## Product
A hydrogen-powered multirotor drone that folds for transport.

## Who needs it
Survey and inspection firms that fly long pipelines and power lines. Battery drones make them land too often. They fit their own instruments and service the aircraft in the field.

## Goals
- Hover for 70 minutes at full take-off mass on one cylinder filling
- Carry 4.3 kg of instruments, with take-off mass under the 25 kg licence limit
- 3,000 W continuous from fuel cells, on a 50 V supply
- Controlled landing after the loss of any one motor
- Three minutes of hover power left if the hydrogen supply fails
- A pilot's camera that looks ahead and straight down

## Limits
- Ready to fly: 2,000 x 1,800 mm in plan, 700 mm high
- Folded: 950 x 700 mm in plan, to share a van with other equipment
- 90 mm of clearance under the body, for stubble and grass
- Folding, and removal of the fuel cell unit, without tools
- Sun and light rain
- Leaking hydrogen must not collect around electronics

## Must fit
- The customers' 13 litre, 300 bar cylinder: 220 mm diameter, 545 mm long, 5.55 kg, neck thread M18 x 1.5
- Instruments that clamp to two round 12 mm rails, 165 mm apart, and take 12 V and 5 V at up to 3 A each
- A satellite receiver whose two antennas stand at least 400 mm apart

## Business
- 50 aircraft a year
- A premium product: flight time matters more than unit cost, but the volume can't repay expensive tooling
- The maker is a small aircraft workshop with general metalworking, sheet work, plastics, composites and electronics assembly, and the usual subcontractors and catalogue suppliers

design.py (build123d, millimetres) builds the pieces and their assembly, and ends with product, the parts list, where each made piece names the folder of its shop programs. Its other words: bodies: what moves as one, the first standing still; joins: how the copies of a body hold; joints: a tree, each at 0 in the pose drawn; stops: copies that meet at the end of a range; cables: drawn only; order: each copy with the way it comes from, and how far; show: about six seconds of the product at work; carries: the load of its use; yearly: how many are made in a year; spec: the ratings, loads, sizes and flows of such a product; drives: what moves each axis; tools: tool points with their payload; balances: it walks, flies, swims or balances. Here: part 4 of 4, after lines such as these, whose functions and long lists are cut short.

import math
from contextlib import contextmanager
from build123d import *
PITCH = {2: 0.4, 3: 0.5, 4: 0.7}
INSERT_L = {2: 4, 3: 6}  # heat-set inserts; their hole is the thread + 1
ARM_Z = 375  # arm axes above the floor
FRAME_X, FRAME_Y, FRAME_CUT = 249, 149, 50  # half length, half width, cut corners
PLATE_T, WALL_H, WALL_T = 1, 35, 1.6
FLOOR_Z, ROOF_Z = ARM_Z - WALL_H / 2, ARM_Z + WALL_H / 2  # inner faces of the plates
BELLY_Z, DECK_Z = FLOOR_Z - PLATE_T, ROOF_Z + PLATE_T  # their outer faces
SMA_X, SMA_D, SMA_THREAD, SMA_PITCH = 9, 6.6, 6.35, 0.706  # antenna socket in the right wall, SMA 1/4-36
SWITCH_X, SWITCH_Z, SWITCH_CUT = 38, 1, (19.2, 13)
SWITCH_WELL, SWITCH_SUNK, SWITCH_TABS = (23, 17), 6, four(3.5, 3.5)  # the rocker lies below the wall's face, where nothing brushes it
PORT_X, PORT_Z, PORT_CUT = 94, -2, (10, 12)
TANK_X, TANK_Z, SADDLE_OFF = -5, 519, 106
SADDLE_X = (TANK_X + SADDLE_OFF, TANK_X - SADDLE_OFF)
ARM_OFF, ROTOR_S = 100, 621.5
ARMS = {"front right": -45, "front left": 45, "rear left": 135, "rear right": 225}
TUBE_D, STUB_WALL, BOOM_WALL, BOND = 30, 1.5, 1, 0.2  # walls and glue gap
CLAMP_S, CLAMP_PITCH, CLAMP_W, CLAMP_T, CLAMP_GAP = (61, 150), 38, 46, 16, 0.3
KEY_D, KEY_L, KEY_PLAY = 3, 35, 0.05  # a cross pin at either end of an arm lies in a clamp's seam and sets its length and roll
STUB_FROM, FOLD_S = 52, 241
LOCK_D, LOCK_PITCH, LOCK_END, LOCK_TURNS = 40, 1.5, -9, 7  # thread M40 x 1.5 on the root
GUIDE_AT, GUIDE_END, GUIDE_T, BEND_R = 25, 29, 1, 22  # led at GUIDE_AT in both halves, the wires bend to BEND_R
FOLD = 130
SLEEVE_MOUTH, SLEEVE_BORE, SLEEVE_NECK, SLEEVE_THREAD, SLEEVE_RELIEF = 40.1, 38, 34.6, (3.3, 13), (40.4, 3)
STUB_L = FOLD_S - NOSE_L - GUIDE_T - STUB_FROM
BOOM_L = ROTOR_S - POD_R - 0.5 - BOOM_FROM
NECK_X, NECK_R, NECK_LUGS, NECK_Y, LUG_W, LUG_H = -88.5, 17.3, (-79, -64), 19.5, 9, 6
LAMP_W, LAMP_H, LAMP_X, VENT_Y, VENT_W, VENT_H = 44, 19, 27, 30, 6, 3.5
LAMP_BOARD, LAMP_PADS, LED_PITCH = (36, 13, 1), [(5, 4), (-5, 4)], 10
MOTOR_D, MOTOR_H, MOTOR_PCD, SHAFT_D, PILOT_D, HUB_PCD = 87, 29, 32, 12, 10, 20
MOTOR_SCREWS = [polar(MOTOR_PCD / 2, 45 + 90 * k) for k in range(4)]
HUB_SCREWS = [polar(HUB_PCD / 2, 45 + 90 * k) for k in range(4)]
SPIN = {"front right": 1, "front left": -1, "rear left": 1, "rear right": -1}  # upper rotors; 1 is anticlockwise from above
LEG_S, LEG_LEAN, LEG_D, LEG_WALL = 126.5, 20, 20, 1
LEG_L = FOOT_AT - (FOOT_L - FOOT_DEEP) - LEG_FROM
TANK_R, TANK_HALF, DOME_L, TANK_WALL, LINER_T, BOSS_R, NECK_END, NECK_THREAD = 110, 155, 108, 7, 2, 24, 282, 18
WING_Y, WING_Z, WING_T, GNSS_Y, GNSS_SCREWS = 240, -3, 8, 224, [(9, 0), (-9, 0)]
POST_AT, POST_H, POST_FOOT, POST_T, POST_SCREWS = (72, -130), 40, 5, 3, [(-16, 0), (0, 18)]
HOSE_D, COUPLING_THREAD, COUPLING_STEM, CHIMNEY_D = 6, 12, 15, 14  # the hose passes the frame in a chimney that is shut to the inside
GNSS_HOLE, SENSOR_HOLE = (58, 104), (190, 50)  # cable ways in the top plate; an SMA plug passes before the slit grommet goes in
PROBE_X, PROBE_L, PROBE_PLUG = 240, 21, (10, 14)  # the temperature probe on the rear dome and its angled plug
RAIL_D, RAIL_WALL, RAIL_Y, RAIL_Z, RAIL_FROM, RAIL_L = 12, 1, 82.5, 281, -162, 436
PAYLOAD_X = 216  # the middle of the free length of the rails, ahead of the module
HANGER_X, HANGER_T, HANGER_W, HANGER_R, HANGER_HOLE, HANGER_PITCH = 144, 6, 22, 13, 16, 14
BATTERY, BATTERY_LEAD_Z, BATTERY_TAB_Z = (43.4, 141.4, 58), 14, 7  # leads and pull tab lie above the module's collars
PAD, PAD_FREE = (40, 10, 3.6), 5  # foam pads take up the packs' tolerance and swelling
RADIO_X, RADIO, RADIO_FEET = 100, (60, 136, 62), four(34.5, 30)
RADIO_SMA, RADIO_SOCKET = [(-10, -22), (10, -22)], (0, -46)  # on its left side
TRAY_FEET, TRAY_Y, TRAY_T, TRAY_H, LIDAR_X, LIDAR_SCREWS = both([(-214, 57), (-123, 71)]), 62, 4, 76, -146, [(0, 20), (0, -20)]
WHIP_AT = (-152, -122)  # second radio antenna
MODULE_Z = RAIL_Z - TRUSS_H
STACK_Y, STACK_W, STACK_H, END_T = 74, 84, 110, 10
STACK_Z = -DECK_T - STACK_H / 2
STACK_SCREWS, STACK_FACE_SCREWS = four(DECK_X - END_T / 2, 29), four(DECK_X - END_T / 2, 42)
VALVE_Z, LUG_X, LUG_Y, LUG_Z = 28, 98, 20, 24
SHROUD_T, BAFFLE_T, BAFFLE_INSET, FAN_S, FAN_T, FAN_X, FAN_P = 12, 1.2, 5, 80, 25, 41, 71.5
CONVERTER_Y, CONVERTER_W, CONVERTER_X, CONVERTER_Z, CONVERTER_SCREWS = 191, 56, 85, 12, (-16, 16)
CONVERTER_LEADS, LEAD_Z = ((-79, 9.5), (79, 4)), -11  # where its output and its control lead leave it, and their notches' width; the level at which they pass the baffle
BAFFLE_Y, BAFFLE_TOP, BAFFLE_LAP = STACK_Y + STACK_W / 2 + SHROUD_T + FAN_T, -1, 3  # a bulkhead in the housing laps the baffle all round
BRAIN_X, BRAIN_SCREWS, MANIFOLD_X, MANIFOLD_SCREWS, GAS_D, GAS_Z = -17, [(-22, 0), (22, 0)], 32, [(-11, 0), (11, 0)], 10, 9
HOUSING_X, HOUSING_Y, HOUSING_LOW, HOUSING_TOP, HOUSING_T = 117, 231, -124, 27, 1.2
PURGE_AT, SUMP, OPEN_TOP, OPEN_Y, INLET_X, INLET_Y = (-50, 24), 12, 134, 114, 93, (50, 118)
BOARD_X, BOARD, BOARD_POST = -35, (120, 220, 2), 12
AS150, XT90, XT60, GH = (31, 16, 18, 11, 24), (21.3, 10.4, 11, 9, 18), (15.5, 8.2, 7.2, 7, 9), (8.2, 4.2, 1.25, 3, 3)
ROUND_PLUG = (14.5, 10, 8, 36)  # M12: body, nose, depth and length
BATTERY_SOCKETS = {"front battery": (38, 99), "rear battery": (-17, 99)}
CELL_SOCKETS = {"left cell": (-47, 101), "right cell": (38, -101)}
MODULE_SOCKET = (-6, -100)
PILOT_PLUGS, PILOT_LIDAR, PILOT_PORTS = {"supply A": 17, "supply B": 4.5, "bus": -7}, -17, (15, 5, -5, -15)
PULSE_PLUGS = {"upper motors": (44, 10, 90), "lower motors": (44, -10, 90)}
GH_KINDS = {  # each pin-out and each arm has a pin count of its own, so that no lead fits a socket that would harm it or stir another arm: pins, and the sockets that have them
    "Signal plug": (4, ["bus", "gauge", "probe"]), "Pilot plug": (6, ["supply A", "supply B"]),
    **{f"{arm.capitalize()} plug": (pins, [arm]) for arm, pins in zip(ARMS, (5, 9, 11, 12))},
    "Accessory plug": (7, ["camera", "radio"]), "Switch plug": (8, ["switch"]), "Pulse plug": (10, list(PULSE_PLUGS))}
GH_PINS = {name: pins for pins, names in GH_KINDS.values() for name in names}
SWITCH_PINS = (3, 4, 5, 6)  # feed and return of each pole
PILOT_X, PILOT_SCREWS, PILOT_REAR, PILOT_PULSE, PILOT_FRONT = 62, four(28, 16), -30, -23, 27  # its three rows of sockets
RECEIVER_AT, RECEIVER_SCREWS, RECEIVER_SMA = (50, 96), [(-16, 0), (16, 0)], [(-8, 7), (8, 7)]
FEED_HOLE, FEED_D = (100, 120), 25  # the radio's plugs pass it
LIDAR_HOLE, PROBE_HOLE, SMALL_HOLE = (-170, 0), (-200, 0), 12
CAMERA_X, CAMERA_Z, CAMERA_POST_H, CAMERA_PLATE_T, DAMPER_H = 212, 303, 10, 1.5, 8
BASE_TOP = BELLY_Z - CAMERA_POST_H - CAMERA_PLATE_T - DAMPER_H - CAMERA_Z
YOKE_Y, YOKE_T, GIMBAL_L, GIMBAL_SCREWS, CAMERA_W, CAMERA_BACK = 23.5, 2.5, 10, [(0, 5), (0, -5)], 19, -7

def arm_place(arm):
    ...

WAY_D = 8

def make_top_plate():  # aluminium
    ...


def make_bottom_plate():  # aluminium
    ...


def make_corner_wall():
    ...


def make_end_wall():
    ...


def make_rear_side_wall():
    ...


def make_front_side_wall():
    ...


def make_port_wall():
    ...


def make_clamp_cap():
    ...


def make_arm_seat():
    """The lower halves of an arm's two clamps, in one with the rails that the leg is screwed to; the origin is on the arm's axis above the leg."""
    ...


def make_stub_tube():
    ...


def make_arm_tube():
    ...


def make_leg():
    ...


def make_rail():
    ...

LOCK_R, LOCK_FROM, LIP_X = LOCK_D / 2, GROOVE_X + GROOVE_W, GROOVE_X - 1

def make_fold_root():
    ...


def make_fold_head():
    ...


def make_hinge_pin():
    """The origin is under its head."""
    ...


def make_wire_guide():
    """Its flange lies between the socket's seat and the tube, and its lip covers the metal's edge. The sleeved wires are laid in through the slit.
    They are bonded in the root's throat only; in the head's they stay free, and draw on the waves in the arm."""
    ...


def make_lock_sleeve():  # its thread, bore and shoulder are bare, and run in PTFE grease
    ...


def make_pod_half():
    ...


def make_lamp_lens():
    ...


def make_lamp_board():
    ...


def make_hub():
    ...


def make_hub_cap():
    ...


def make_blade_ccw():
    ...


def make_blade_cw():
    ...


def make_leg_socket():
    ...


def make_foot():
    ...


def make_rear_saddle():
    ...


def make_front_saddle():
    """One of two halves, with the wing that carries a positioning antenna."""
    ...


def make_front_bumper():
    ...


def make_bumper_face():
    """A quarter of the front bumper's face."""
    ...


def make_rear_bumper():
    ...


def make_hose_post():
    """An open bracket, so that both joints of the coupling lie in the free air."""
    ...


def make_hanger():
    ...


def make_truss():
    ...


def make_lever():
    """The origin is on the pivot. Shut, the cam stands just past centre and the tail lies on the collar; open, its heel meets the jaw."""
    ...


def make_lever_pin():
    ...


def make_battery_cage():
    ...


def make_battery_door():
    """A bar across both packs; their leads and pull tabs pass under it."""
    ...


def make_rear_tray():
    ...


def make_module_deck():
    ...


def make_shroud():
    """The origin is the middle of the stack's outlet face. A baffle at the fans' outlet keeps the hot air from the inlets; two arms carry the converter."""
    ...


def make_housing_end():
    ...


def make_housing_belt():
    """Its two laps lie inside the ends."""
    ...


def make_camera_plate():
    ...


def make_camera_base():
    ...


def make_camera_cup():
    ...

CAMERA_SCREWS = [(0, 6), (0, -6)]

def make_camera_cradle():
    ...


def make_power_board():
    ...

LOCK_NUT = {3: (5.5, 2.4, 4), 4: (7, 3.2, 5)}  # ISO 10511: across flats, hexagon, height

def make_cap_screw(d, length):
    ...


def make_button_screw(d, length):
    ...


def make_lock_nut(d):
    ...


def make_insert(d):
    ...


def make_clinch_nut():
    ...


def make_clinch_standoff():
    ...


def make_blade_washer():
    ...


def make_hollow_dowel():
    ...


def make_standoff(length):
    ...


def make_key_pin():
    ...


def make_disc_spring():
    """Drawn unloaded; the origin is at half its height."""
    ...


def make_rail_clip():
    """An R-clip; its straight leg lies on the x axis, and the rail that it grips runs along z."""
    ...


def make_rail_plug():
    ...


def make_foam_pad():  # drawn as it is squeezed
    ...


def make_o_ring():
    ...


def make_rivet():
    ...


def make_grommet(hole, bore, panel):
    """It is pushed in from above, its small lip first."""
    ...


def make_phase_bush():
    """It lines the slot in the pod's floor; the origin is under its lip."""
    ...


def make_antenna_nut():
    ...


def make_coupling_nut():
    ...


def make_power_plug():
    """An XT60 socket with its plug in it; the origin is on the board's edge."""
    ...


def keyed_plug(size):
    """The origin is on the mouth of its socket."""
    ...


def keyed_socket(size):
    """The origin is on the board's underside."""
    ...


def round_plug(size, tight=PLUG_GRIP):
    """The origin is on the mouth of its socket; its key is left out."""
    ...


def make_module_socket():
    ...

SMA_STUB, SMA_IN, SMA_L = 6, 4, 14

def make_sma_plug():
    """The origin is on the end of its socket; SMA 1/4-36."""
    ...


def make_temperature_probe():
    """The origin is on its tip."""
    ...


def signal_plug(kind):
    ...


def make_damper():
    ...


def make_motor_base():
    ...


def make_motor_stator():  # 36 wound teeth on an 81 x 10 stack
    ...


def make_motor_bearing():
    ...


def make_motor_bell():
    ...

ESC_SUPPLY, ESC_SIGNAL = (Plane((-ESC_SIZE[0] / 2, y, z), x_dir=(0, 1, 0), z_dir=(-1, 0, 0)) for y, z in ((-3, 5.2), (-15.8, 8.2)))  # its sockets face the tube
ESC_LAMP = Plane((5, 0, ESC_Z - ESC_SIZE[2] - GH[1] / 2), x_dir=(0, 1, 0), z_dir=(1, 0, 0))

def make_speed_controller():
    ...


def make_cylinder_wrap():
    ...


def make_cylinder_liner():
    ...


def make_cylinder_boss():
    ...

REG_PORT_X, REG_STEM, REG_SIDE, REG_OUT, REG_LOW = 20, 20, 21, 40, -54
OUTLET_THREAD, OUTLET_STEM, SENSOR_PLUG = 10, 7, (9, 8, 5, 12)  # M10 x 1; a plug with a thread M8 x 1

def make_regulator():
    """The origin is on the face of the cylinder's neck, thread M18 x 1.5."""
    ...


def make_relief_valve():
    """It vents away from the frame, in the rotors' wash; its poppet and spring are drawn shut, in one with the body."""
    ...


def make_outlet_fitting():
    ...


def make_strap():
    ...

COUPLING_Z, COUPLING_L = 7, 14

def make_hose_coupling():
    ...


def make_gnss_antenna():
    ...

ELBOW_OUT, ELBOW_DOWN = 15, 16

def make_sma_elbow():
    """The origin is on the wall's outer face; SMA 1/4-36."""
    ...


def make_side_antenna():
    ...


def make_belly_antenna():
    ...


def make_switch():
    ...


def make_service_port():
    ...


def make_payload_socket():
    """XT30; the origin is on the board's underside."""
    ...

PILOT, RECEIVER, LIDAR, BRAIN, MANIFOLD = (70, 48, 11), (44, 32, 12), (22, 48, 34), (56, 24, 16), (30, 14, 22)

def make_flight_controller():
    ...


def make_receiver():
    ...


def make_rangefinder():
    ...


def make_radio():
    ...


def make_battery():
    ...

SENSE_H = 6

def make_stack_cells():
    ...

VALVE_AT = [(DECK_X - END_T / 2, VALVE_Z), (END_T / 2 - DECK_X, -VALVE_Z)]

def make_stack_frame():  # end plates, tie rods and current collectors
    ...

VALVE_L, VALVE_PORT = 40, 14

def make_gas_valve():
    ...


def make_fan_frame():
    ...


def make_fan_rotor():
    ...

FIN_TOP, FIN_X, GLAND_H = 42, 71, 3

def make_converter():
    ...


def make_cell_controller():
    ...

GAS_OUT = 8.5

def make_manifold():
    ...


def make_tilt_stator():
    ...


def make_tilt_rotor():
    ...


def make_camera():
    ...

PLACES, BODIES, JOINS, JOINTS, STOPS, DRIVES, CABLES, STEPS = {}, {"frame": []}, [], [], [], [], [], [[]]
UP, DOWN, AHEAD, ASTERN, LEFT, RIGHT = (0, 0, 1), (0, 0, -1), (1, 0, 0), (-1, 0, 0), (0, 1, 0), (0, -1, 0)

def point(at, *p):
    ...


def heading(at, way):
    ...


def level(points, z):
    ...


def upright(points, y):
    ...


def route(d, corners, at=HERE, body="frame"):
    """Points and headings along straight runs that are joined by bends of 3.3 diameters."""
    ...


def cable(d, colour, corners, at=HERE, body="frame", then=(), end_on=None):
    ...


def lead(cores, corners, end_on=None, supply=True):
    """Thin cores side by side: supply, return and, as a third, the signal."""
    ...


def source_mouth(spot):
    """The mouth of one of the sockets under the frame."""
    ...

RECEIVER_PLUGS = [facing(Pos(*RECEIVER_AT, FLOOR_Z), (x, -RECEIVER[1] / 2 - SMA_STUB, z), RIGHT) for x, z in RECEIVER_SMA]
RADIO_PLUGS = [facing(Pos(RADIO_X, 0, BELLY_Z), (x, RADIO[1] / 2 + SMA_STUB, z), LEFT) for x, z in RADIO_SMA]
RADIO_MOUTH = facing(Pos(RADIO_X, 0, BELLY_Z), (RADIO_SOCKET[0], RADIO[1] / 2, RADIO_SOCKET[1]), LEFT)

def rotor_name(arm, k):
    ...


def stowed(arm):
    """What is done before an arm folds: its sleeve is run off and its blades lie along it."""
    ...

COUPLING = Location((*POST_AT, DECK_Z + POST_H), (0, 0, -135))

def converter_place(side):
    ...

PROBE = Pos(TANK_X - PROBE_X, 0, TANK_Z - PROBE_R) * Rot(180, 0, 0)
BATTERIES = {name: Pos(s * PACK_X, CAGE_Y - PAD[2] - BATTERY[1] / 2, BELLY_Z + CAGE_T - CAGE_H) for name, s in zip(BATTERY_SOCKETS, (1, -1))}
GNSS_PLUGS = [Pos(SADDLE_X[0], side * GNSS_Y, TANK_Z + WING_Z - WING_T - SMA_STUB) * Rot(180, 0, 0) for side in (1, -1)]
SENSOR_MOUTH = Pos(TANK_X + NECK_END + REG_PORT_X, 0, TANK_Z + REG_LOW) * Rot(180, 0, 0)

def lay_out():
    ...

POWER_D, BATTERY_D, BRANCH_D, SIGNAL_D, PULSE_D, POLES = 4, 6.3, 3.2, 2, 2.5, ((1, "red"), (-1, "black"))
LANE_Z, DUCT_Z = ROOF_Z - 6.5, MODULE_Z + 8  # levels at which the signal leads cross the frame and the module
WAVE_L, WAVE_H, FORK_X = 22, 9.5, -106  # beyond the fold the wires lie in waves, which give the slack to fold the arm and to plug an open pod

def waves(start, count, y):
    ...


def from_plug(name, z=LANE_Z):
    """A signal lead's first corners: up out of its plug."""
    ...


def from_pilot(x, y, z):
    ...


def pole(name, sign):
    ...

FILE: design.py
def wire_arm(arm):
    at, body = arm_place(arm), arm + " fold"
    pod = at * Pos(ROTOR_S, 0)

    def to_fork(d, colour, start, y, z):
        """From the board to the arm's line, over the cross pin, one above the other through the hinge, and on to the fork."""
        here, ahead = Vector(start[-1]), Vector(heading(at, AHEAD))
        line = Vector(point(at, 0, y, 0))
        meet = line + ahead * ((here.Y - line.Y) / ahead.Y)
        inner = [(CLAMP_S[0], y, 5.5), (CLAMP_S[1], y, 5.5), (FOLD_S - GUIDE_END - 12, 0, z), (FOLD_S - GUIDE_AT, 0, z)]
        outer = [(FOLD_S + GUIDE_AT, 0, z), (FOLD_S + GUIDE_END + 12, 0, z), *waves(FOLD_S + 62, 8, y), (ROTOR_S + FORK_X, y, 0)]
        cable(d, colour, start + [(meet.X, meet.Y, here.Z), *[point(at, *p) for p in inner]], then=route(d, outer, at, body))

    for sign, colour in POLES:
        to_fork(POWER_D, colour, [pole(arm, sign)], -sign * XT60[2] / 2, sign * (POWER_D + PULSE_D) / 2)
    to_fork(PULSE_D, "grey", from_plug(arm, LANE_Z), 0, 0)
    for k in (0, 1):
        half = pod * Rot(180 * k, 0, 0)
        for sign, colour in POLES:
            x, y, z = point(ESC_SUPPLY.location, -sign * XT60[2] / 2, 0, XT60[4])
            cable(BRANCH_D, colour, [(FORK_X, (2 * k - 1) * sign * XT60[2] / 2, 0), (NECK_X + 5, y, z), (x, y, z)], half, body)
        x, y, z = point(ESC_SIGNAL.location, 0, 0, GH[4])
        cable(SIGNAL_D, "grey", [(FORK_X, 0, 0), (NECK_X + 5, -10, 3.4), (x - 13, -10, 3.4), (x - 4, y, z), (x, y, z)], half, body)
    for (y, z), (sign, colour) in zip(LAMP_PADS, POLES):
        cable(1, colour, [(LAMP_X, y, z), (LAMP_X - 5, y, z), point(ESC_LAMP.location, sign, 0, GH[4] + 4), point(ESC_LAMP.location, sign, 0, GH[4])], half, body)


def wire_supply():
    stack_z = MODULE_Z + STACK_Z
    for sign, colour in POLES:
        for name, at in BATTERIES.items():
            x, y, z = point(source_mouth(BATTERY_SOCKETS[name]), -sign * AS150[2] / 2, 0, AS150[4])
            start = point(at, -sign * 4, BATTERY[1] / 2, BATTERY_LEAD_Z)
            cable(BATTERY_D, colour, [start, (x, y, start[2]), (x, y, z)])
        for (name, spot), side in zip(CELL_SOCKETS.items(), (1, -1)):  # through the baffle's notch, and up out of the hood's well
            plug, shift = point(source_mouth(spot), -sign * XT90[2] / 2, 0, XT90[4]), -sign * 2.3
            x, y, z = point(converter_place(side), CONVERTER_LEADS[0][0] + side * shift, 0, 8 + GLAND_H)
            well, duct = (shift - side * 30, side * (128 + shift)), MODULE_Z + LEAD_Z
            cable(POWER_D, "black", [(x, y, z), (x, y, duct), (x, side * (BAFFLE_Y - 12), duct), (*well, MODULE_Z + 17), (*well, RAIL_Z + 19), (*plug[:2], plug[2] - 18), plug])
            lug = side * sign * LUG_X
            cable(6, colour, [(lug, side * (STACK_Y + LUG_Y + 3), stack_z + LUG_Z), (lug, side * (CONVERTER_Y - 16), stack_z + LUG_Z)])


def wire_module():
    stack_z, inner = MODULE_Z + STACK_Z, STACK_Y - STACK_W / 2
    for side in (1, -1):
        edge, fan_y = side * BRAIN[1] / 2, side * (STACK_Y + STACK_W / 2 + SHROUD_T + FAN_T / 2)
        for x in (-10, 10):
            lead(3, [(x, fan_y, stack_z + FAN_S / 2), (x, fan_y, DUCT_Z), (BRAIN_X + x, side * 40, DUCT_Z), (BRAIN_X + x, edge, DUCT_Z)])
        x, y, z = point(converter_place(side), CONVERTER_LEADS[1][0], 0, 8 + GLAND_H)
        lead(3, [(x, y, z), (x, y, MODULE_Z + LEAD_Z), (x, side * (BAFFLE_Y - 12), MODULE_Z + LEAD_Z), (BRAIN_X + 20, side * 110, DUCT_Z + 3), (BRAIN_X + 20, edge, DUCT_Z + 3)])
        sense = (0, side * STACK_Y)
        cable(3, "grey", [(*sense, stack_z + STACK_H / 2 - 8 + SENSE_H), (*sense, DUCT_Z - 3), (BRAIN_X, side * 35, DUCT_Z - 3), (BRAIN_X, edge, DUCT_Z - 3)])
        for x, z in VALVE_AT:
            end, y = math.copysign(1, side * x), side * (inner - VALVE_L)
            over = [(MANIFOLD_X + s * GAS_D, y, DUCT_Z + GAS_D) for s in (1, -1) if end > 0]  # it bridges the gas inlet
            lead(2, [(side * x, y, stack_z + z), (side * x, y - side * 8, stack_z + z), (end * 73, y - side * 5, stack_z + z + 12), (end * 73, y - side * 5, DUCT_Z),
                     (end * 50, y - side * 2, DUCT_Z), *over, (BRAIN_X + end * BRAIN[0] / 2, y, DUCT_Z)])
        port_x, port_y, tap = side * (VALVE_AT[0][0] - VALVE_PORT), side * (inner - 8), MANIFOLD_X - 8
        cable(4, "blue", [(tap, side * MANIFOLD[1] / 2, stack_z + 40), (tap, port_y, stack_z + 36), (tap + side * 28, port_y, stack_z + VALVE_Z), (port_x, port_y, stack_z + VALVE_Z)])
        cable(4, "white", [(-port_x, port_y, stack_z - VALVE_Z), (side * PURGE_AT[0], port_y, stack_z - VALVE_Z), (side * PURGE_AT[0], port_y, MODULE_Z + HOUSING_LOW - 2)])
    x, y, z = point(source_mouth(MODULE_SOCKET), 0, 0, ROUND_PLUG[3])
    cable(5, "black", [(x, y, z), (x, y, DUCT_Z + 3), (BRAIN_X - 20, -60, DUCT_Z + 3), (BRAIN_X - 20, -BRAIN[1] / 2, DUCT_Z + 3)])


def sma_tail(at):
    return point(at, 0, 0, SMA_L - SMA_IN)


def wire_frame():
    receiver_top, wall, high = FLOOR_Z + RECEIVER[2], -FRAME_Y, LANE_Z + 3
    for name, y in PILOT_PLUGS.items():
        lead(2 if name == "bus" else 3, from_plug(name) + from_pilot(PILOT_REAR, y, LANE_Z)[::-1], supply=name != "bus")
    for name, (_, y, _) in PULSE_PLUGS.items():
        cable(PULSE_D, "grey", from_plug(name, LANE_Z + 1) + from_pilot(PILOT_PULSE, y, LANE_Z + 1)[::-1])
    for pin, (tab_x, tab_z) in zip(SWITCH_PINS, SWITCH_TABS):
        (x, y, top), tab = from_plug("switch")[0], SWITCH_X + tab_x
        y, lane = y + GH[2] * (pin - (GH_PINS["switch"] + 1) / 2), LANE_Z + 2 + tab_z / 4
        cable(1.2, "red" if tab_x > 0 else "white", [(x, y, top), (x, y, lane), (tab, wall + 56, lane), *[(tab, wall + SWITCH_SUNK + out, ARM_Z + SWITCH_Z + tab_z) for out in (30, 17)]])
    x, y, z = point(RADIO_MOUTH, 0, 0, ROUND_PLUG[3])
    fork = (x, FEED_HOLE[1] + 3, FLOOR_Z + 5)  # inside the frame the radio's lead parts into supply, data and video
    cable(5, "black", [(x, y, z), (*fork[:2], z), fork])
    lead(2, from_plug("radio", high) + [(20, 60, high), (88, 70, high), (90, 108, high), (*fork[:2], high), fork])
    cable(SIGNAL_D, "grey", from_pilot(PILOT_FRONT, 5, 380) + [(93, 30, 380), (91, 105, 380), (*fork[:2], 380), fork])
    cable(SIGNAL_D, "grey", from_pilot(PILOT_FRONT, -15, 383) + [(90, wall + 45, 383), (PORT_X, wall + 28, ARM_Z + PORT_Z), (PORT_X, wall + 14, ARM_Z + PORT_Z)])
    x, y = RECEIVER_AT
    lead(3, from_pilot(PILOT_FRONT, 15, 380) + [(x + 16, y - 8, 380), (x + 16, y - 8, receiver_top)])
    ends = [[(45, -116, 365), (SMA_X, -116, ARM_Z), (SMA_X, wall + 8, ARM_Z)], [(-80, -119, 365), (-120, WHIP_AT[1], 373), (*WHIP_AT, 373), (*WHIP_AT, BELLY_Z + 6)]]
    for k, (at, end) in enumerate(zip(RADIO_PLUGS, ends)):  # the antennas' own leads
        (x, y, z), up, lane = sma_tail(at), (FEED_HOLE[0] + 8 * k - 4, FEED_HOLE[1] - 3), 111 + 3 * k
        cable(SIGNAL_D, "black", [(x, y, z), (x, y + 8, z), (*up, z), (*up, 368), (lane, 100, 365), (lane, -116 - 3 * k, 365), *end])
    lidar = (LIDAR_X - LIDAR[0] / 2, 0, BELLY_Z - TRAY_H + 24)
    lead(3, from_pilot(PILOT_REAR, PILOT_LIDAR, high) + [(*LIDAR_HOLE, high), (*LIDAR_HOLE, lidar[2]), lidar])
    under, side = CAMERA_Z + BASE_TOP - 10, -CAMERA_W / 2
    plug_x, plug_y, top = from_plug("camera")[0]

    def from_board(x):
        return [(plug_x, plug_y - x, top), (plug_x, plug_y - x, high), (40 + x, x - 22, high), (110, x - 22, high)]

    def to_cup(x, y):
        return [(140, y, 380 + x), (CAMERA_X + x, y, 380 + x), (CAMERA_X + x, y, under)]

    def to_camera(x):
        """In a loop that comes in along the tilt axis."""
        return to_cup(x, -1.5) + [(CAMERA_X + x, side - 12, under), (CAMERA_X + x, side - 12, CAMERA_Z), (CAMERA_X + x, side, CAMERA_Z)]

    def to_tilt(x):
        return to_cup(x, 1.5) + [(CAMERA_X + x, YOKE_Y - 2, under), (CAMERA_X + x, YOKE_Y - 2, CAMERA_Z + 8.4)]

    lead(2, from_board(-1.3) + to_camera(1), "camera tilt")
    cable(1.2, "grey", [fork, (*fork[:2], 379), (112, 105, 379), (112, 10, 379), *to_camera(-1.2)], end_on="camera tilt")
    lead(2, from_board(1.3) + to_tilt(0.8))
    cable(1, "white", from_pilot(PILOT_FRONT, -5, 377) + to_tilt(-1.2))
    x, y = GNSS_HOLE
    far, near = (sma_tail(at) for at in RECEIVER_PLUGS)
    rests = [[(x, y, 384), (near[0], 50, 384), (near[0], 50, near[2]), near], [(x, -y, 382), (30, -60, 382), (30, 20, 382), (far[0], 50, 382), (far[0], 50, far[2]), far]]
    for side, at, rest in zip((1, -1), GNSS_PLUGS, rests):
        stem = sma_tail(at)
        cable(2.5, "black", [stem, (*stem[:2], 478), (SADDLE_X[0] - 4, side * 180, 470), (x, side * y, 456), *rest])
    probe, behind, low = [point(PROBE, 0, out, PROBE_L + PROBE_PLUG[0] / 2) for out in (PROBE_PLUG[1], 26)], -FRAME_X - 5, BELLY_Z - 14
    cable(3.5, "black", [*probe, (behind, -52, 418.5), (behind, -76, 413), (behind, -87, 399), (behind, -87, low), (*PROBE_HOLE, low), (*PROBE_HOLE, ARM_Z),
                         (-170, -8, ARM_Z), (-130, -8, high), *from_plug("probe", high)[::-1]])  # down behind the frame and in from below
    x, y, z = point(SENSOR_MOUTH, 0, 0, SENSOR_PLUG[3])
    cable(3, "black", [(x, y, z), (x, y, z - 20), (250, 55, 436), (*SENSOR_HOLE, 408), (*SENSOR_HOLE, 382), (165, 10, 382), (115, 10, 384), (98, 24, high - 1),
                       *from_plug("gauge", high - 1)[::-1]])

def lay_hose():
    """From the regulator round the bumper, through the saddle and in a loop to the coupling; a second hose goes down the chimney to the manifold."""
    # Each hose is drawn to the mouth of its push-in fitting
    # The second one is pushed into the manifold on the bench and stays with the module; it is let go under the coupling, in the open.
    outlet = (TANK_X + NECK_END + REG_PORT_X, -REG_OUT, TANK_Z)
    cable(HOSE_D, "dark grey", [outlet, (outlet[0], -85, TANK_Z - 2), (285, -115, 508), (250, -131, 491), (200, -130, 466), (155, -119, 443), (122, -114, 436), (78, -114, 435),
                                (27, -111, 423), (16, -150, 434), (47, -155, 441), point(COUPLING, COUPLING_L, 0, COUPLING_Z)])
    inlet = MODULE_Z + GAS_Z
    cable(HOSE_D, "dark grey", [point(COUPLING, 0, 0, -COUPLING_STEM), (*POST_AT, BELLY_Z - 16), (44, -108, 310), (44, -108, inlet), (MANIFOLD_X, -70, inlet), (MANIFOLD_X, -GAS_OUT, inlet)])
    cable(1.5, "black", [point(COUPLING, 2, 7, 7), (80, -152, 416), (62, -160, 360), (73, -160, 357), (88, -152, 416), point(COUPLING, -1, 7, 7)])  # pull cord


def copies(name, piece):
    return [at * piece for at in PLACES[name]]


lay_out()

if __name__ == "__main__":
    foot, lens = make_foot(), make_lamp_lens()
    assembly = Compound(children=[
        *copies("Bottom plate", make_bottom_plate()),  # Bottom plate
        *copies("Clinch nut", make_clinch_nut()),  # Clinch nut
        *copies("Clinch standoff", make_clinch_standoff()),  # Clinch standoff
        *copies("Corner wall", make_corner_wall()),  # Corner wall
        *copies("End wall", make_end_wall()),  # End wall
        *copies("Rear side wall", make_rear_side_wall()),  # Rear side wall
        *copies("Front side wall", make_front_side_wall()),  # Front side wall
        *copies("Port wall", make_port_wall()),  # Port wall
        *copies("Arming switch", make_switch()),  # Arming switch
        *copies("Service port", make_service_port()),  # Service port
        *copies("Antenna elbow", make_sma_elbow()),  # Antenna elbow
        *copies("Antenna nut", make_antenna_nut()),  # Antenna nut
        *copies("Arm seat", make_arm_seat()),  # Arm seat
        *copies("Frame standoff", make_standoff(WALL_H)),  # Frame standoff
        *copies("Short standoff", make_standoff(CAMERA_POST_H)),  # Short standoff
        *copies("Flight controller", make_flight_controller()),  # Flight controller
        *copies("Positioning receiver", make_receiver()),  # Positioning receiver
        *copies("SMA plug", make_sma_plug()),  # SMA plug
        *copies("Power board", make_power_board()),  # Power board
        *copies("Payload socket", make_payload_socket()),  # Payload socket
        *copies("Battery socket", keyed_socket(AS150)),  # Battery socket
        *copies("Supply socket", keyed_socket(XT90)),  # Supply socket
        *copies("Module socket", make_module_socket()),  # Module socket
        *copies("Power plug", make_power_plug()),  # Power plug
        *copies("Signal plug", signal_plug("Signal plug")),  # Signal plug
        *copies("Front right plug", signal_plug("Front right plug")),  # Front right plug
        *copies("Front left plug", signal_plug("Front left plug")),  # Front left plug
        *copies("Rear left plug", signal_plug("Rear left plug")),  # Rear left plug
        *copies("Rear right plug", signal_plug("Rear right plug")),  # Rear right plug
        *copies("Pilot plug", signal_plug("Pilot plug")),  # Pilot plug
        *copies("Accessory plug", signal_plug("Accessory plug")),  # Accessory plug
        *copies("Switch plug", signal_plug("Switch plug")),  # Switch plug
        *copies("Pulse plug", signal_plug("Pulse plug")),  # Pulse plug
        *copies("Feed grommet", make_grommet(FEED_D, 19, PLATE_T)),  # Feed grommet
        *copies("Small grommet", make_grommet(SMALL_HOLE, WAY_D, PLATE_T)),  # Small grommet
        *copies("Belly antenna", make_belly_antenna()),  # Belly antenna
        *copies("Leg socket", make_leg_socket()),  # Leg socket
        *copies("Hanger", make_hanger()),  # Hanger
        *copies("Rail grommet", make_grommet(HANGER_HOLE, RAIL_D - 0.2, HANGER_T)),  # Rail grommet
        *copies("Battery cage", make_battery_cage()),  # Battery cage
        *copies("Foam pad", make_foam_pad()),  # Foam pad
        *copies("Rear tray", make_rear_tray()),  # Rear tray
        *copies("Rangefinder", make_rangefinder()),  # Rangefinder
        *copies("Radio", make_radio()),  # Radio
        *copies("Radio plug", round_plug(ROUND_PLUG)),  # Radio plug
        *copies("Camera base", make_camera_base()),  # Camera base
        *copies("Tilt motor stator", make_tilt_stator()),  # Tilt motor stator
        *copies("Tilt motor rotor", make_tilt_rotor()),  # Tilt motor rotor
        *copies("Camera cradle", make_camera_cradle()),  # Camera cradle
        *copies("Camera", make_camera()),  # Camera
        *copies("Damper", make_damper()),  # Damper
        *copies("Camera plate", make_camera_plate()),  # Camera plate
        *copies("Camera cup", make_camera_cup()),  # Camera cup
        *copies("Fold root", make_fold_root()),  # Fold root
        *copies("O-ring", make_o_ring()),  # O-ring
        *copies("Fold head", make_fold_head()),  # Fold head
        *copies("Disc spring", make_disc_spring()),  # Disc spring
        *copies("Hinge pin", make_hinge_pin()),  # Hinge pin
        *copies("Wire guide", make_wire_guide()),  # Wire guide
        *copies("Stub tube", make_stub_tube()),  # Stub tube
        *copies("Arm tube", make_arm_tube()),  # Arm tube
        *copies("Rivet", make_rivet()),  # Rivet
        *copies("Lock sleeve", make_lock_sleeve()),  # Lock sleeve
        *copies("Key pin", make_key_pin()),  # Key pin
        *copies("Pod half", make_pod_half()),  # Pod half
        *copies("Phase bush", make_phase_bush()),  # Phase bush
        *copies("Motor base", make_motor_base()),  # Motor base
        *copies("Motor stator", make_motor_stator()),  # Motor stator
        *copies("Motor bearing", make_motor_bearing()),  # Motor bearing
        *copies("Motor bell", make_motor_bell()),  # Motor bell
        *copies("Speed controller", make_speed_controller()),  # Speed controller
        *copies("Controller plug", keyed_plug(XT60)),  # Controller plug
        *copies("Lead plug", keyed_plug(GH)),  # Lead plug
        *copies("Green lens", lens),  # Green lens
        *copies("Lamp board", make_lamp_board()),  # Lamp board
        *copies("Hollow dowel", make_hollow_dowel()),  # Hollow dowel
        *copies("Red lens", lens),  # Red lens
        *copies("Clamp cap", make_clamp_cap()),  # Clamp cap
        *copies("Top plate", make_top_plate()),  # Top plate
        *copies("Hose post", make_hose_post()),  # Hose post
        *copies("Hose coupling", make_hose_coupling()),  # Hose coupling
        *copies("Coupling nut", make_coupling_nut()),  # Coupling nut
        *copies("Leg", make_leg()),  # Leg
        *copies("Front foot", foot),  # Front foot
        *copies("Rear foot", foot),  # Rear foot
        *copies("Module deck", make_module_deck()),  # Module deck
        *copies("Cell controller", make_cell_controller()),  # Cell controller
        *copies("Gas manifold", make_manifold()),  # Gas manifold
        *copies("Stack frame", make_stack_frame()),  # Stack frame
        *copies("Stack cells", make_stack_cells()),  # Stack cells
        *copies("Gas valve", make_gas_valve()),  # Gas valve
        *copies("Shroud", make_shroud()),  # Shroud
        *copies("Fan frame", make_fan_frame()),  # Fan frame
        *copies("Fan rotor", make_fan_rotor()),  # Fan rotor
        *copies("Converter", make_converter()),  # Converter
        *copies("Truss", make_truss()),  # Truss
        *copies("Lever", make_lever()),  # Lever
        *copies("Lever pin", make_lever_pin()),  # Lever pin
        *copies("Housing end", make_housing_end()),  # Housing end
        *copies("Housing belt", make_housing_belt()),  # Housing belt
        *copies("Rail", make_rail()),  # Rail
        *copies("Rail plug", make_rail_plug()),  # Rail plug
        *copies("Rail clip", make_rail_clip()),  # Rail clip
        *copies("Supply plug", keyed_plug(XT90)),  # Supply plug
        *copies("Module plug", round_plug(ROUND_PLUG)),  # Module plug
        *copies("Battery plug", keyed_plug(AS150)),  # Battery plug
        *copies("Battery", make_battery()),  # Battery
        *copies("Battery door", make_battery_door()),  # Battery door
        *copies("Side antenna", make_side_antenna()),  # Side antenna
        *copies("Rear saddle", make_rear_saddle()),  # Rear saddle
        *copies("Front saddle", make_front_saddle()),  # Front saddle
        *copies("Positioning antenna", make_gnss_antenna()),  # Positioning antenna
        *copies("Cylinder wrap", make_cylinder_wrap()),  # Cylinder wrap
        *copies("Cylinder liner", make_cylinder_liner()),  # Cylinder liner
        *copies("Cylinder boss", make_cylinder_boss()),  # Cylinder boss
        *copies("Rear bumper", make_rear_bumper()),  # Rear bumper
        *copies("Temperature probe", make_temperature_probe()),  # Temperature probe
        *copies("Front bumper", make_front_bumper()),  # Front bumper
        *copies("Bumper face", make_bumper_face()),  # Bumper face
        *copies("Regulator", make_regulator()),  # Regulator
        *copies("Outlet fitting", make_outlet_fitting()),  # Outlet fitting
        *copies("Relief valve", make_relief_valve()),  # Relief valve
        *copies("Sensor plug", round_plug(SENSOR_PLUG, 0)),  # Sensor plug
        *copies("Strap", make_strap()),  # Strap
        *copies("Hub", make_hub()),  # Hub
        *copies("Blade washer", make_blade_washer()),  # Blade washer
        *copies("Blade ccw", make_blade_ccw()),  # Blade ccw
        *copies("Hub cap", make_hub_cap()),  # Hub cap
        *copies("Blade cw", make_blade_cw()),  # Blade cw
        *copies("Blade bolt", make_button_screw(4, 20)),  # Blade bolt
        *copies("Blade nut", make_lock_nut(4)),  # Blade nut
        *copies("Button screw M4x8", make_button_screw(4, 8)),  # Button screw M4x8
        *copies("Insert M2", make_insert(2)),  # Insert M2
        *copies("Insert M3", make_insert(3)),  # Insert M3
        *copies("Lock nut M3", make_lock_nut(3)),  # Lock nut M3
        *copies("Lock nut M4", make_lock_nut(4)),  # Lock nut M4
        *copies("Screw M2x5", make_cap_screw(2, 5)),  # Screw M2x5
        *copies("Screw M2x6", make_cap_screw(2, 6)),  # Screw M2x6
        *copies("Screw M3x5", make_cap_screw(3, 5)),  # Screw M3x5
        *copies("Screw M3x6", make_cap_screw(3, 6)),  # Screw M3x6
        *copies("Screw M3x8", make_cap_screw(3, 8)),  # Screw M3x8
        *copies("Screw M3x10", make_cap_screw(3, 10)),  # Screw M3x10
        *copies("Screw M3x12", make_cap_screw(3, 12)),  # Screw M3x12
        *copies("Screw M3x14", make_cap_screw(3, 14)),  # Screw M3x14
        *copies("Screw M3x16", make_cap_screw(3, 16)),  # Screw M3x16
        *copies("Screw M3x18", make_cap_screw(3, 18)),  # Screw M3x18
        *copies("Screw M3x20", make_cap_screw(3, 20)),  # Screw M3x20
        *copies("Screw M3x25", make_cap_screw(3, 25)),  # Screw M3x25
        *copies("Screw M3x30", make_cap_screw(3, 30)),  # Screw M3x30
        *copies("Screw M4x8", make_cap_screw(4, 8)),  # Screw M4x8
        *copies("Screw M4x10", make_cap_screw(4, 10)),  # Screw M4x10
        *copies("Screw M4x40", make_cap_screw(4, 40)),  # Screw M4x40
    ])


def made(folder, material, finish, threads=None):
    return {"folder": folder, "material": material, "finish": finish} | ({"threads": threads} if threads else {})


def bought(name, finish, material, grams, threads=None, **more):
    return {"bought": name, "finish": finish, "material": material, "grams": grams} | ({"threads": threads} if threads else {}) | more


def tapped(d, points, way, depth, male=False, pitch=None):
    return [{"male": male, "d": d, "pitch": pitch or PITCH[d], "from": list(p), "to": list(Vector(p) + Vector(way) * depth)} for p in points]


def carbon_tube(d, thick, length):
    name = f"roll-wrapped carbon tube {d} x {d - 2 * thick:g}, ground outside, cut to {length:.0f}"
    return bought(name, CARBON, "carbon fibre", round(CARBON_DENSITY * math.pi * (d - thick) * thick * length))


def sma_stubs(points, way):
    return tapped(SMA_THREAD, points, way, SMA_STUB, True, SMA_PITCH)


CARBON_DENSITY = 0.00155
LAMINATE, NYLON, ALU, HARD_ALU = "phenolic laminate", "PA12", "aluminium 6061-T6", "aluminium 7075-T6"
CARBON, PRINTED, GREY, BLACK, RED = "#28282a plastic", "#262628 plastic", "#3e4043 plastic", "black anodised", "#e0261f plastic"
MOTOR = "brushless outrunner motor 8110, 100 KV, 12S, 1300 W, with two 6801 bearings"
CYLINDER = "type 4 hydrogen cylinder 13 L, 300 bar, neck M18 x 1.5"
STACK = "air-cooled PEM fuel cell stack 1600 W gross, 48 V, with temperature and cell voltage monitor"
PROPELLER = "folding carbon propeller 28 x 9.2 with bushed blades and hub, matched and balanced, 5000 rpm, sold in pairs of both hands"
FAN = "fan 80 x 80 x 25 with brushless motor, 12 V 14 W, 9000 rpm"
TILT = "brushless gimbal motor 17 x 10, 12 V 2 W, with driver and magnetic encoder"
PAYLOAD = 4.3  # the rating of the rails, which goes with the smallest cylinder; with this one, its gas and the wires, the 25 kg limit leaves 1.6
# The threads of bought plastic cases are brass inserts, drawn in one with the case

product = {
    "name": "Hydrogen multirotor, eight rotors on four folding arms",
    "yearly": 50,
    "pieces": {
        "Top plate": made("top_plate", ALU, BLACK),
        "Bottom plate": made("bottom_plate", ALU, BLACK),
        "Corner wall": made("corner_wall", NYLON, GREY),
        "End wall": made("end_wall", NYLON, GREY),
        "Rear side wall": made("rear_side_wall", NYLON, GREY),
        "Front side wall": made("front_side_wall", NYLON, GREY),
        "Port wall": made("port_wall", NYLON, GREY),
        "Arm seat": made("arm_seat", ALU, BLACK),
        "Clamp cap": made("clamp_cap", ALU, BLACK),
        "Fold root": made("fold_root", HARD_ALU, BLACK, tapped(LOCK_D, [(LOCK_END, 0, 0)], ASTERN, LOCK_END - LOCK_FROM, True, LOCK_PITCH)),
        "Fold head": made("fold_head", HARD_ALU, BLACK),
        "Lock sleeve": made("lock_sleeve", HARD_ALU, BLACK, tapped(LOCK_D, [(SLEEVE_THREAD[0], 0, 0)], AHEAD, SLEEVE_THREAD[1] - SLEEVE_THREAD[0], False, LOCK_PITCH)),
        "Hinge pin": made("hinge_pin", "alloy steel 42CrMo4", "nickel"),
        "Wire guide": made("wire_guide", NYLON, PRINTED),
        "Pod half": made("pod_half", ALU, BLACK),
        "Green lens": made("lamp_lens", "PETG", "#19e08c plastic"),
        "Red lens": made("lamp_lens", "PETG", RED),
        "Lamp board": made("lamp_board", "FR4", "green"),
        "Leg socket": made("leg_socket", ALU, BLACK),
        "Front foot": made("foot", "rubber EPDM", "black rubber"),
        "Rear foot": made("foot", "rubber EPDM", "#d4481e rubber"),
        "Rear saddle": made("rear_saddle", NYLON, PRINTED),
        "Front saddle": made("front_saddle", NYLON, PRINTED),
        "Front bumper": made("front_bumper", NYLON, GREY),
        "Rear bumper": made("rear_bumper", NYLON, GREY),
        "Bumper face": made("bumper_face", NYLON, RED),
        "Hose post": made("hose_post", NYLON, PRINTED),
        "Hanger": made("hanger", ALU, "aluminium"),
        "Truss": made("truss", ALU, BLACK),
        "Lever": made("lever", ALU, BLACK),
        "Lever pin": made("lever_pin", "alloy steel 42CrMo4", "nickel"),
        "Battery cage": made("battery_cage", NYLON, PRINTED),
        "Battery door": made("battery_door", NYLON, PRINTED),
        "Rear tray": made("rear_tray", NYLON, RED),
        "Module deck": made("module_deck", "aluminium 5052-H32", "aluminium"),
        "Shroud": made("shroud", NYLON, PRINTED),
        "Housing end": made("housing_end", "ASA", "#303133 plastic"),
        "Housing belt": made("housing_belt", "ASA", "#303133 plastic"),
        "Camera plate": made("camera_plate", LAMINATE, CARBON),
        "Camera base": made("camera_base", NYLON, PRINTED),
        "Camera cradle": made("camera_cradle", NYLON, PRINTED),
        "Camera cup": made("camera_cup", "acrylic", "clear"),
        "Power board": made("power_board", "FR4", "green"),
        "Stub tube": carbon_tube(TUBE_D, STUB_WALL, STUB_L),
        "Arm tube": carbon_tube(TUBE_D, BOOM_WALL, BOOM_L),
        "Leg": carbon_tube(LEG_D, LEG_WALL, LEG_L),
        "Rail": carbon_tube(RAIL_D, RAIL_WALL, RAIL_L),
        "Hub": bought(PROPELLER, BLACK, HARD_ALU, 32),
        "Hub cap": bought(PROPELLER, BLACK, HARD_ALU, 13),
        "Blade ccw": bought(PROPELLER, "#2f2f30 plastic", "carbon fibre on a foam core", 46),
        "Blade cw": bought(PROPELLER, "#2f2f30 plastic", "carbon fibre on a foam core", 46),
        "Blade washer": bought(PROPELLER, "dark grey plastic", "PTFE", 0.3),
        "Blade bolt": bought(PROPELLER, "stainless steel", "stainless steel 304", 2.4),
        "Blade nut": bought(PROPELLER, "stainless steel", "stainless steel 304", 1),
        "Motor base": bought(MOTOR, BLACK, HARD_ALU, 42, tapped(4, level(MOTOR_SCREWS, 0), UP, 5.5)),
        "Motor stator": bought(MOTOR, "copper", "copper on silicon steel", 135),
        "Motor bearing": bought(MOTOR, "steel", "bearing steel 100Cr6", 6),
        "Motor bell": bought(MOTOR, BLACK, "aluminium, steel and magnets", 86, tapped(3, level(HUB_SCREWS, MOTOR_H), DOWN, 5.5)),
        "Speed controller": bought("brushless speed controller 60 A, 12S, pulse input, stops without pulses, with XT60 and JST GH sockets and 5 V lamp output", "#24402c plastic", "coated board on aluminium", 55),
        "Cylinder wrap": bought(CYLINDER, "#55565a paint", "carbon fibre", 4700),
        "Cylinder liner": bought(CYLINDER, "#4fa3e0 plastic", "HDPE", 650),
        "Cylinder boss": bought(CYLINDER, "aluminium", ALU, 200, tapped(NECK_THREAD, [(NECK_END, 0, 0)], ASTERN, REG_STEM + 4, False, 1.5)),
        "Regulator": bought("hydrogen regulator 350 bar to 0.7 bar with valve, inlet orifice 0.3, thermal relief, two outlets and CAN pressure sensor", "aluminium", ALU, 430,
                            tapped(NECK_THREAD, [(0, 0, 0)], ASTERN, REG_STEM, True, 1.5) + tapped(OUTLET_THREAD, [(REG_PORT_X, -REG_SIDE, 0)], LEFT, OUTLET_STEM + 2, False, 1)
                            + tapped(OUTLET_THREAD, [(REG_PORT_X, REG_SIDE, 0)], RIGHT, OUTLET_STEM + 2, False, 1)
                            + tapped(SENSOR_PLUG[1], [(REG_PORT_X, 0, REG_LOW)], UP, SENSOR_PLUG[2], False, 1)),
        "Outlet fitting": bought("push-in fitting M10 x 1 with seal, 6 mm tube, 10 bar", BLACK, ALU, 7, tapped(OUTLET_THREAD, [(0, 0, 0)], DOWN, OUTLET_STEM, True, 1)),
        "Relief valve": bought("relief valve for hydrogen, M10 x 1 with seal, opens at 1 bar, bore 5", "brass", "brass", 18, tapped(OUTLET_THREAD, [(0, 0, 0)], DOWN, OUTLET_STEM, True, 1)),
        "Strap": bought("hook-and-loop cinch strap 20 x 500 with eyes", "#1a1a1a fabric", "polyester webbing", 18, flexible=True),
        "Hose coupling": bought("bulkhead quick coupling elbow M12 x 1, push-in for 6 mm tube at both ends, 10 bar", "nickel", "brass", 28, tapped(COUPLING_THREAD, [(0, 0, 0)], DOWN, COUPLING_STEM, True, 1)),
        "Coupling nut": bought("bulkhead nut M12 x 1, 14 across flats", "nickel", "brass", 1.5, tapped(COUPLING_THREAD, [(0, 0, 0)], UP, 3, False, 1)),
        "Stack frame": bought(STACK, "#c9c27a plastic", "glass laminate and steel", 450, tapped(4, level(STACK_SCREWS, STACK_H / 2), DOWN, 8)
                              + tapped(3, upright(STACK_FACE_SCREWS, STACK_W / 2), RIGHT, 8) + tapped(5, upright(VALVE_AT, -STACK_W / 2), LEFT, 8, pitch=0.8)),
        "Stack cells": bought(STACK, "#3a3634 paint", "coated steel plates and membranes", 1350),
        "Gas valve": bought("solenoid valve 2/2 for hydrogen, M5, 12 V 1 W, closed at rest", "stainless steel", "stainless steel 316", 35, tapped(5, [(0, 0, 0)], DOWN, 5, True, 0.8)),
        "Gas manifold": bought("push-in manifold, one 6 mm and two 4 mm tubes", "aluminium", ALU, 20, tapped(3, level(MANIFOLD_SCREWS, 0), UP, 6)),
        "Fan frame": bought(FAN, "black plastic", "PBT-GF30", 55),
        "Fan rotor": bought(FAN, "dark grey plastic", "PBT-GF30", 40),
        "Converter": bought("DC converter 1500 W, 50 V 30 A out, with ideal diode, heat sink, output leads and control lead", BLACK, ALU, 380,
                            [t for s in (1, -1) for t in tapped(3, [(s * CONVERTER_X, y, 0) for y in CONVERTER_SCREWS], (-s, 0, 0), 8)]),
        "Cell controller": bought("fuel cell controller, 36 to 52 V in, 12 V 6 A for fans and valves, two stack monitor inputs, CAN", "black plastic", "ABS", 45, tapped(3, level(BRAIN_SCREWS, 0), UP, 6)),
        "Battery": bought("lithium polymer battery 12S 44.4 V 2.6 Ah 60 C with 100 A fuse, protection, balancer, thermistor, pull tab and 8 AWG leads", "#5b6148 plastic", "lithium polymer", 850),
        "Flight controller": bought("flight controller 5 V 3 W, two supply inputs, two 10-pin pulse ports, two CAN buses, three inertial units, ADS-B", "orange anodised", ALU, 75, tapped(3, level(PILOT_SCREWS, 0), UP, 6)),
        "Positioning receiver": bought("RTK receiver for two antennas, CAN, 5 V 1 W", "black plastic", "ABS", 30,
                                       tapped(3, level(RECEIVER_SCREWS, 0), UP, 6) + sma_stubs(upright(RECEIVER_SMA, -RECEIVER[1] / 2), RIGHT)),
        "Positioning antenna": bought("helical GNSS antenna 27 x 58, SMA", "#2a2a2c plastic", "ASA", 25, tapped(3, level(GNSS_SCREWS, 0), UP, 6) + sma_stubs([(0, 0, -WING_T)], DOWN)),
        "Radio": bought("data and video radio 2.4 and 5 GHz, 12 V 12 W, with two SMA and one M12 socket", BLACK, ALU, 320, sma_stubs(upright(RADIO_SMA, RADIO[1] / 2), LEFT)),
        "SMA plug": bought("SMA plug on its coaxial lead", "gold", "brass", 3, tapped(SMA_THREAD, [(0, 0, 0)], DOWN, SMA_IN, False, SMA_PITCH)),
        "Antenna elbow": bought("SMA bulkhead elbow with lead", "gold", "brass", 8, tapped(SMA_THREAD, [(0, 0, 0)], LEFT, 8, True, SMA_PITCH)
                                + tapped(SMA_THREAD, [(0, -ELBOW_OUT, -ELBOW_DOWN + 2)], DOWN, 7, True, SMA_PITCH)),
        "Antenna nut": bought("SMA bulkhead nut 1/4-36", "gold", "brass", 0.5, tapped(SMA_THREAD, [(0, 0, 0)], UP, 2, False, SMA_PITCH)),
        "Side antenna": bought("blade antenna 2.4 and 5 GHz, SMA", "#343436 plastic", "ABS", 18, tapped(SMA_THREAD, [(0, 0, 0)], DOWN, 5, False, SMA_PITCH)),
        "Belly antenna": bought("blade antenna 2.4 and 5 GHz with SMA bulkhead and lead", "#2a2a2c plastic", "ABS", 20, tapped(SMA_THREAD, [(0, 0, 0)], UP, 6, True, SMA_PITCH)),
        "Rangefinder": bought("laser rangefinder 100 m, 5 V 1 W", "black plastic", "ABS", 35, tapped(3, level(LIDAR_SCREWS, 0), UP, 6)),
        "Tilt motor stator": bought(TILT, BLACK, ALU, 7, tapped(2, level(GIMBAL_SCREWS, 0), UP, 3.5)),
        "Tilt motor rotor": bought(TILT, BLACK, ALU, 5, tapped(2, level(GIMBAL_SCREWS, GIMBAL_L), DOWN, 3.3)),
        "Camera": bought("camera module 19 x 19, 12 V 2 W", "black plastic", "ABS", 12, tapped(2, [(CAMERA_BACK, y, z) for y, z in CAMERA_SCREWS], AHEAD, 4)),
        "Damper": bought("rubber damping ball 12 x 8 for 6 mm holes", "black rubber", "silicone", 1, flexible=True),
        "Arming switch": bought("sealed rocker switch 21 x 15, IP65, 2-pole, gold contacts, 0.4 VA", "black plastic", "PA6", 4),
        "Service port": bought("USB panel socket", "black plastic", "PA6", 4),
        "Payload socket": bought("XT30 socket, 2-pin, 15 A", "black plastic", "PA6", 2),
        "Power plug": bought("XT60 board socket with its plug, 2-pin, 60 A", "yellow plastic", "PA6", 7),
        "Supply socket": bought("XT90 board socket, 2-pin, 90 A", "black plastic", "PA6", 7),
        "Supply plug": bought("XT90 anti-spark plug, 2-pin, 90 A", "black plastic", "PA6", 8),
        "Battery socket": bought("AS150U board socket, 2-pin, 150 A", "black plastic", "PA6", 14),
        "Battery plug": bought("AS150U anti-spark plug, 2-pin, 150 A", "black plastic", "PA6", 20),
        "Controller plug": bought("XT60 plug, 2-pin, 60 A", "yellow plastic", "PA6", 3),
        "Lead plug": bought("JST GH plug, 4-pin", "white plastic", "PA6", 0.1),
        "Module socket": bought("M12 push-pull board socket, 5-pin, 60 V 4 A", "black plastic", "PA6", 5),
        "Module plug": bought("M12 push-pull plug, 5-pin, 60 V 4 A", "black plastic", "PA6", 10),
        "Radio plug": bought("M12 push-pull plug, 8-pin, 30 V 2 A", "black plastic", "PA6", 10),
        "Sensor plug": bought("screw-in plug M8 x 1, 4-pin", "black plastic", "PA6", 2, tapped(SENSOR_PLUG[1], [(0, 0, 0)], DOWN, SENSOR_PLUG[2] - 0.6, True, 1)),
        "Rail plug": bought(f"ribbed tube plug for a bore of {RAIL_D - 2 * RAIL_WALL}", CARBON, "LDPE", 0.4),
        "Foam pad": bought(f"self-adhesive foam pad {PAD[0]} x {PAD[1]} x {PAD_FREE}", "black rubber", "foam", 0.3, flexible=True),
        "Temperature probe": bought("temperature probe, CAN, 5 V 0.1 W, with angled M8 plug", "black plastic", "PA6", 8),
        **{kind: bought(f"JST GH board socket with its plug, {pins}-pin", "white plastic", "PA6", round(0.1 + 0.05 * pins, 2)) for kind, (pins, _) in GH_KINDS.items()},
        "Feed grommet": bought(f"push-in grommet, hole 25, bore 19, panel {PLATE_T}", "black rubber", "rubber", 2, flexible=True),
        "Small grommet": bought(f"slit push-in grommet, hole 12, bore 8, panel {PLATE_T}", "black rubber", "rubber", 0.6, flexible=True),
        "Phase bush": bought("oval open grommet, slot 5 x 12, panel 3", "black rubber", "silicone", 0.1, flexible=True),
        "Rail grommet": bought("push-in grommet, hole 16, bore 12, panel 6", "black rubber", "rubber", 2, flexible=True),
        "Frame standoff": bought(f"hexagon standoff M3 x {WALL_H}, female-female", "red anodised", ALU, 2, tapped(3, [(0, 0, 0)], UP, WALL_H)),
        "Short standoff": bought("hexagon standoff M3 x 10, female-female", BLACK, ALU, 0.6, tapped(3, [(0, 0, 0)], UP, CAMERA_POST_H)),
        "Hollow dowel": bought("hollow dowel 5 x 3.2 x 3.5", "stainless steel", "stainless steel 303", 0.3),
        "Rivet": bought("sealed blind rivet 3.2 x 8, 120 degree head, as set", "stainless steel", "stainless steel 304", 0.5, set=True),
        "Disc spring": bought("disc spring DIN 2093 A, 10 x 5.2 x 0.5, 325 N, stainless", "stainless steel", "stainless spring steel 301", 0.22, flexible=True),
        "Rail clip": bought("R-clip 2.5 mm, for 9 to 13 mm pin, DIN11024, stainless A2", "stainless steel", "spring steel", 4.1, flexible=True),
        "Key pin": {"bought": f"ISO2338 {KEY_D}x{KEY_L}", "finish": "stainless steel"},
        "Clinch nut": {"bought": "CLINCH M3"},
        "Clinch standoff": {"bought": f"STANDOFF M3x{BOARD_POST}"},
        "O-ring": {"bought": "ORING 37.5x1.5"},
        **{f"Insert M{d}": {"bought": f"INSERT M{d}x{length}"} for d, length in INSERT_L.items()},
        **{f"Lock nut M{d}": {"bought": f"ISO10511 M{d}"} for d in LOCK_NUT},
        **{name: {"bought": ("ISO7380 " if "Button" in name else "ISO4762 ") + name.split()[-1], "finish": "stainless steel"} for name in PLACES if "crew M" in name},
    },
    "bodies": BODIES,
    "joins": JOINS,
    "joints": JOINTS,
    "stops": STOPS,
    "drives": DRIVES,
    "tools": [{"on": "Rail-1", "at": [PAYLOAD_X, 0, RAIL_Z], "payload_kg": PAYLOAD}],
    "balances": True,
    "cables": CABLES,
    "order": STEPS[0],
    "show": [
        {"move": {rotor_name(arm, k): 1440 * SPIN[arm] * (1 - 2 * k) + stowed(arm)[rotor_name(arm, k)] for arm in ARMS for k in (0, 1)}
         | {f"{side} fan {j}": 2160 for side in ("left", "right") for j in (1, 2)} | {"camera tilt": 80}, "seconds": 3, "steady": True},
        {"move": {name: a for arm in ARMS for name, a in ((arm + " lock.turn", 360 * LOCK_TURNS), (arm + " lock.slide", LOCK_PITCH * LOCK_TURNS))}, "seconds": 0.6},
        {"move": {name: a for arm in ARMS for name, a in stowed(arm).items() if "blade" in name or "lock" in name}, "seconds": 0.6},
        *[{"move": {arm + " fold": FOLD}, "seconds": 0.6} for arm in ("front left", "front right", "rear right", "rear left")],
    ],
    "carries": [{"on": ["Rail-1", "Rail-2"], "newtons": round(9.81 * PAYLOAD)}],
    "spec": {
        "grams": 22880,  # 16.9 kg dry and 5.98 kg of cylinder
        "size": [None, None, 640], "volts": 50, "watts": 3000,
        "mates": [["Cylinder boss-1", "M18x1.5"]],
        "flows": [{"of": "hydrogen", "bar": 300, "in": [TANK_X + NECK_END - REG_STEM + 1, 0, TANK_Z], "out": [TANK_X + NECK_END + REG_PORT_X, 1 - REG_OUT, TANK_Z], "bore": 3},
                  {"of": "hydrogen", "bar": 0.7, "in": point(COUPLING, COUPLING_L - 1, 0, COUPLING_Z), "out": point(COUPLING, 0, 0, 1 - COUPLING_STEM), "bore": 3}],
    },
}
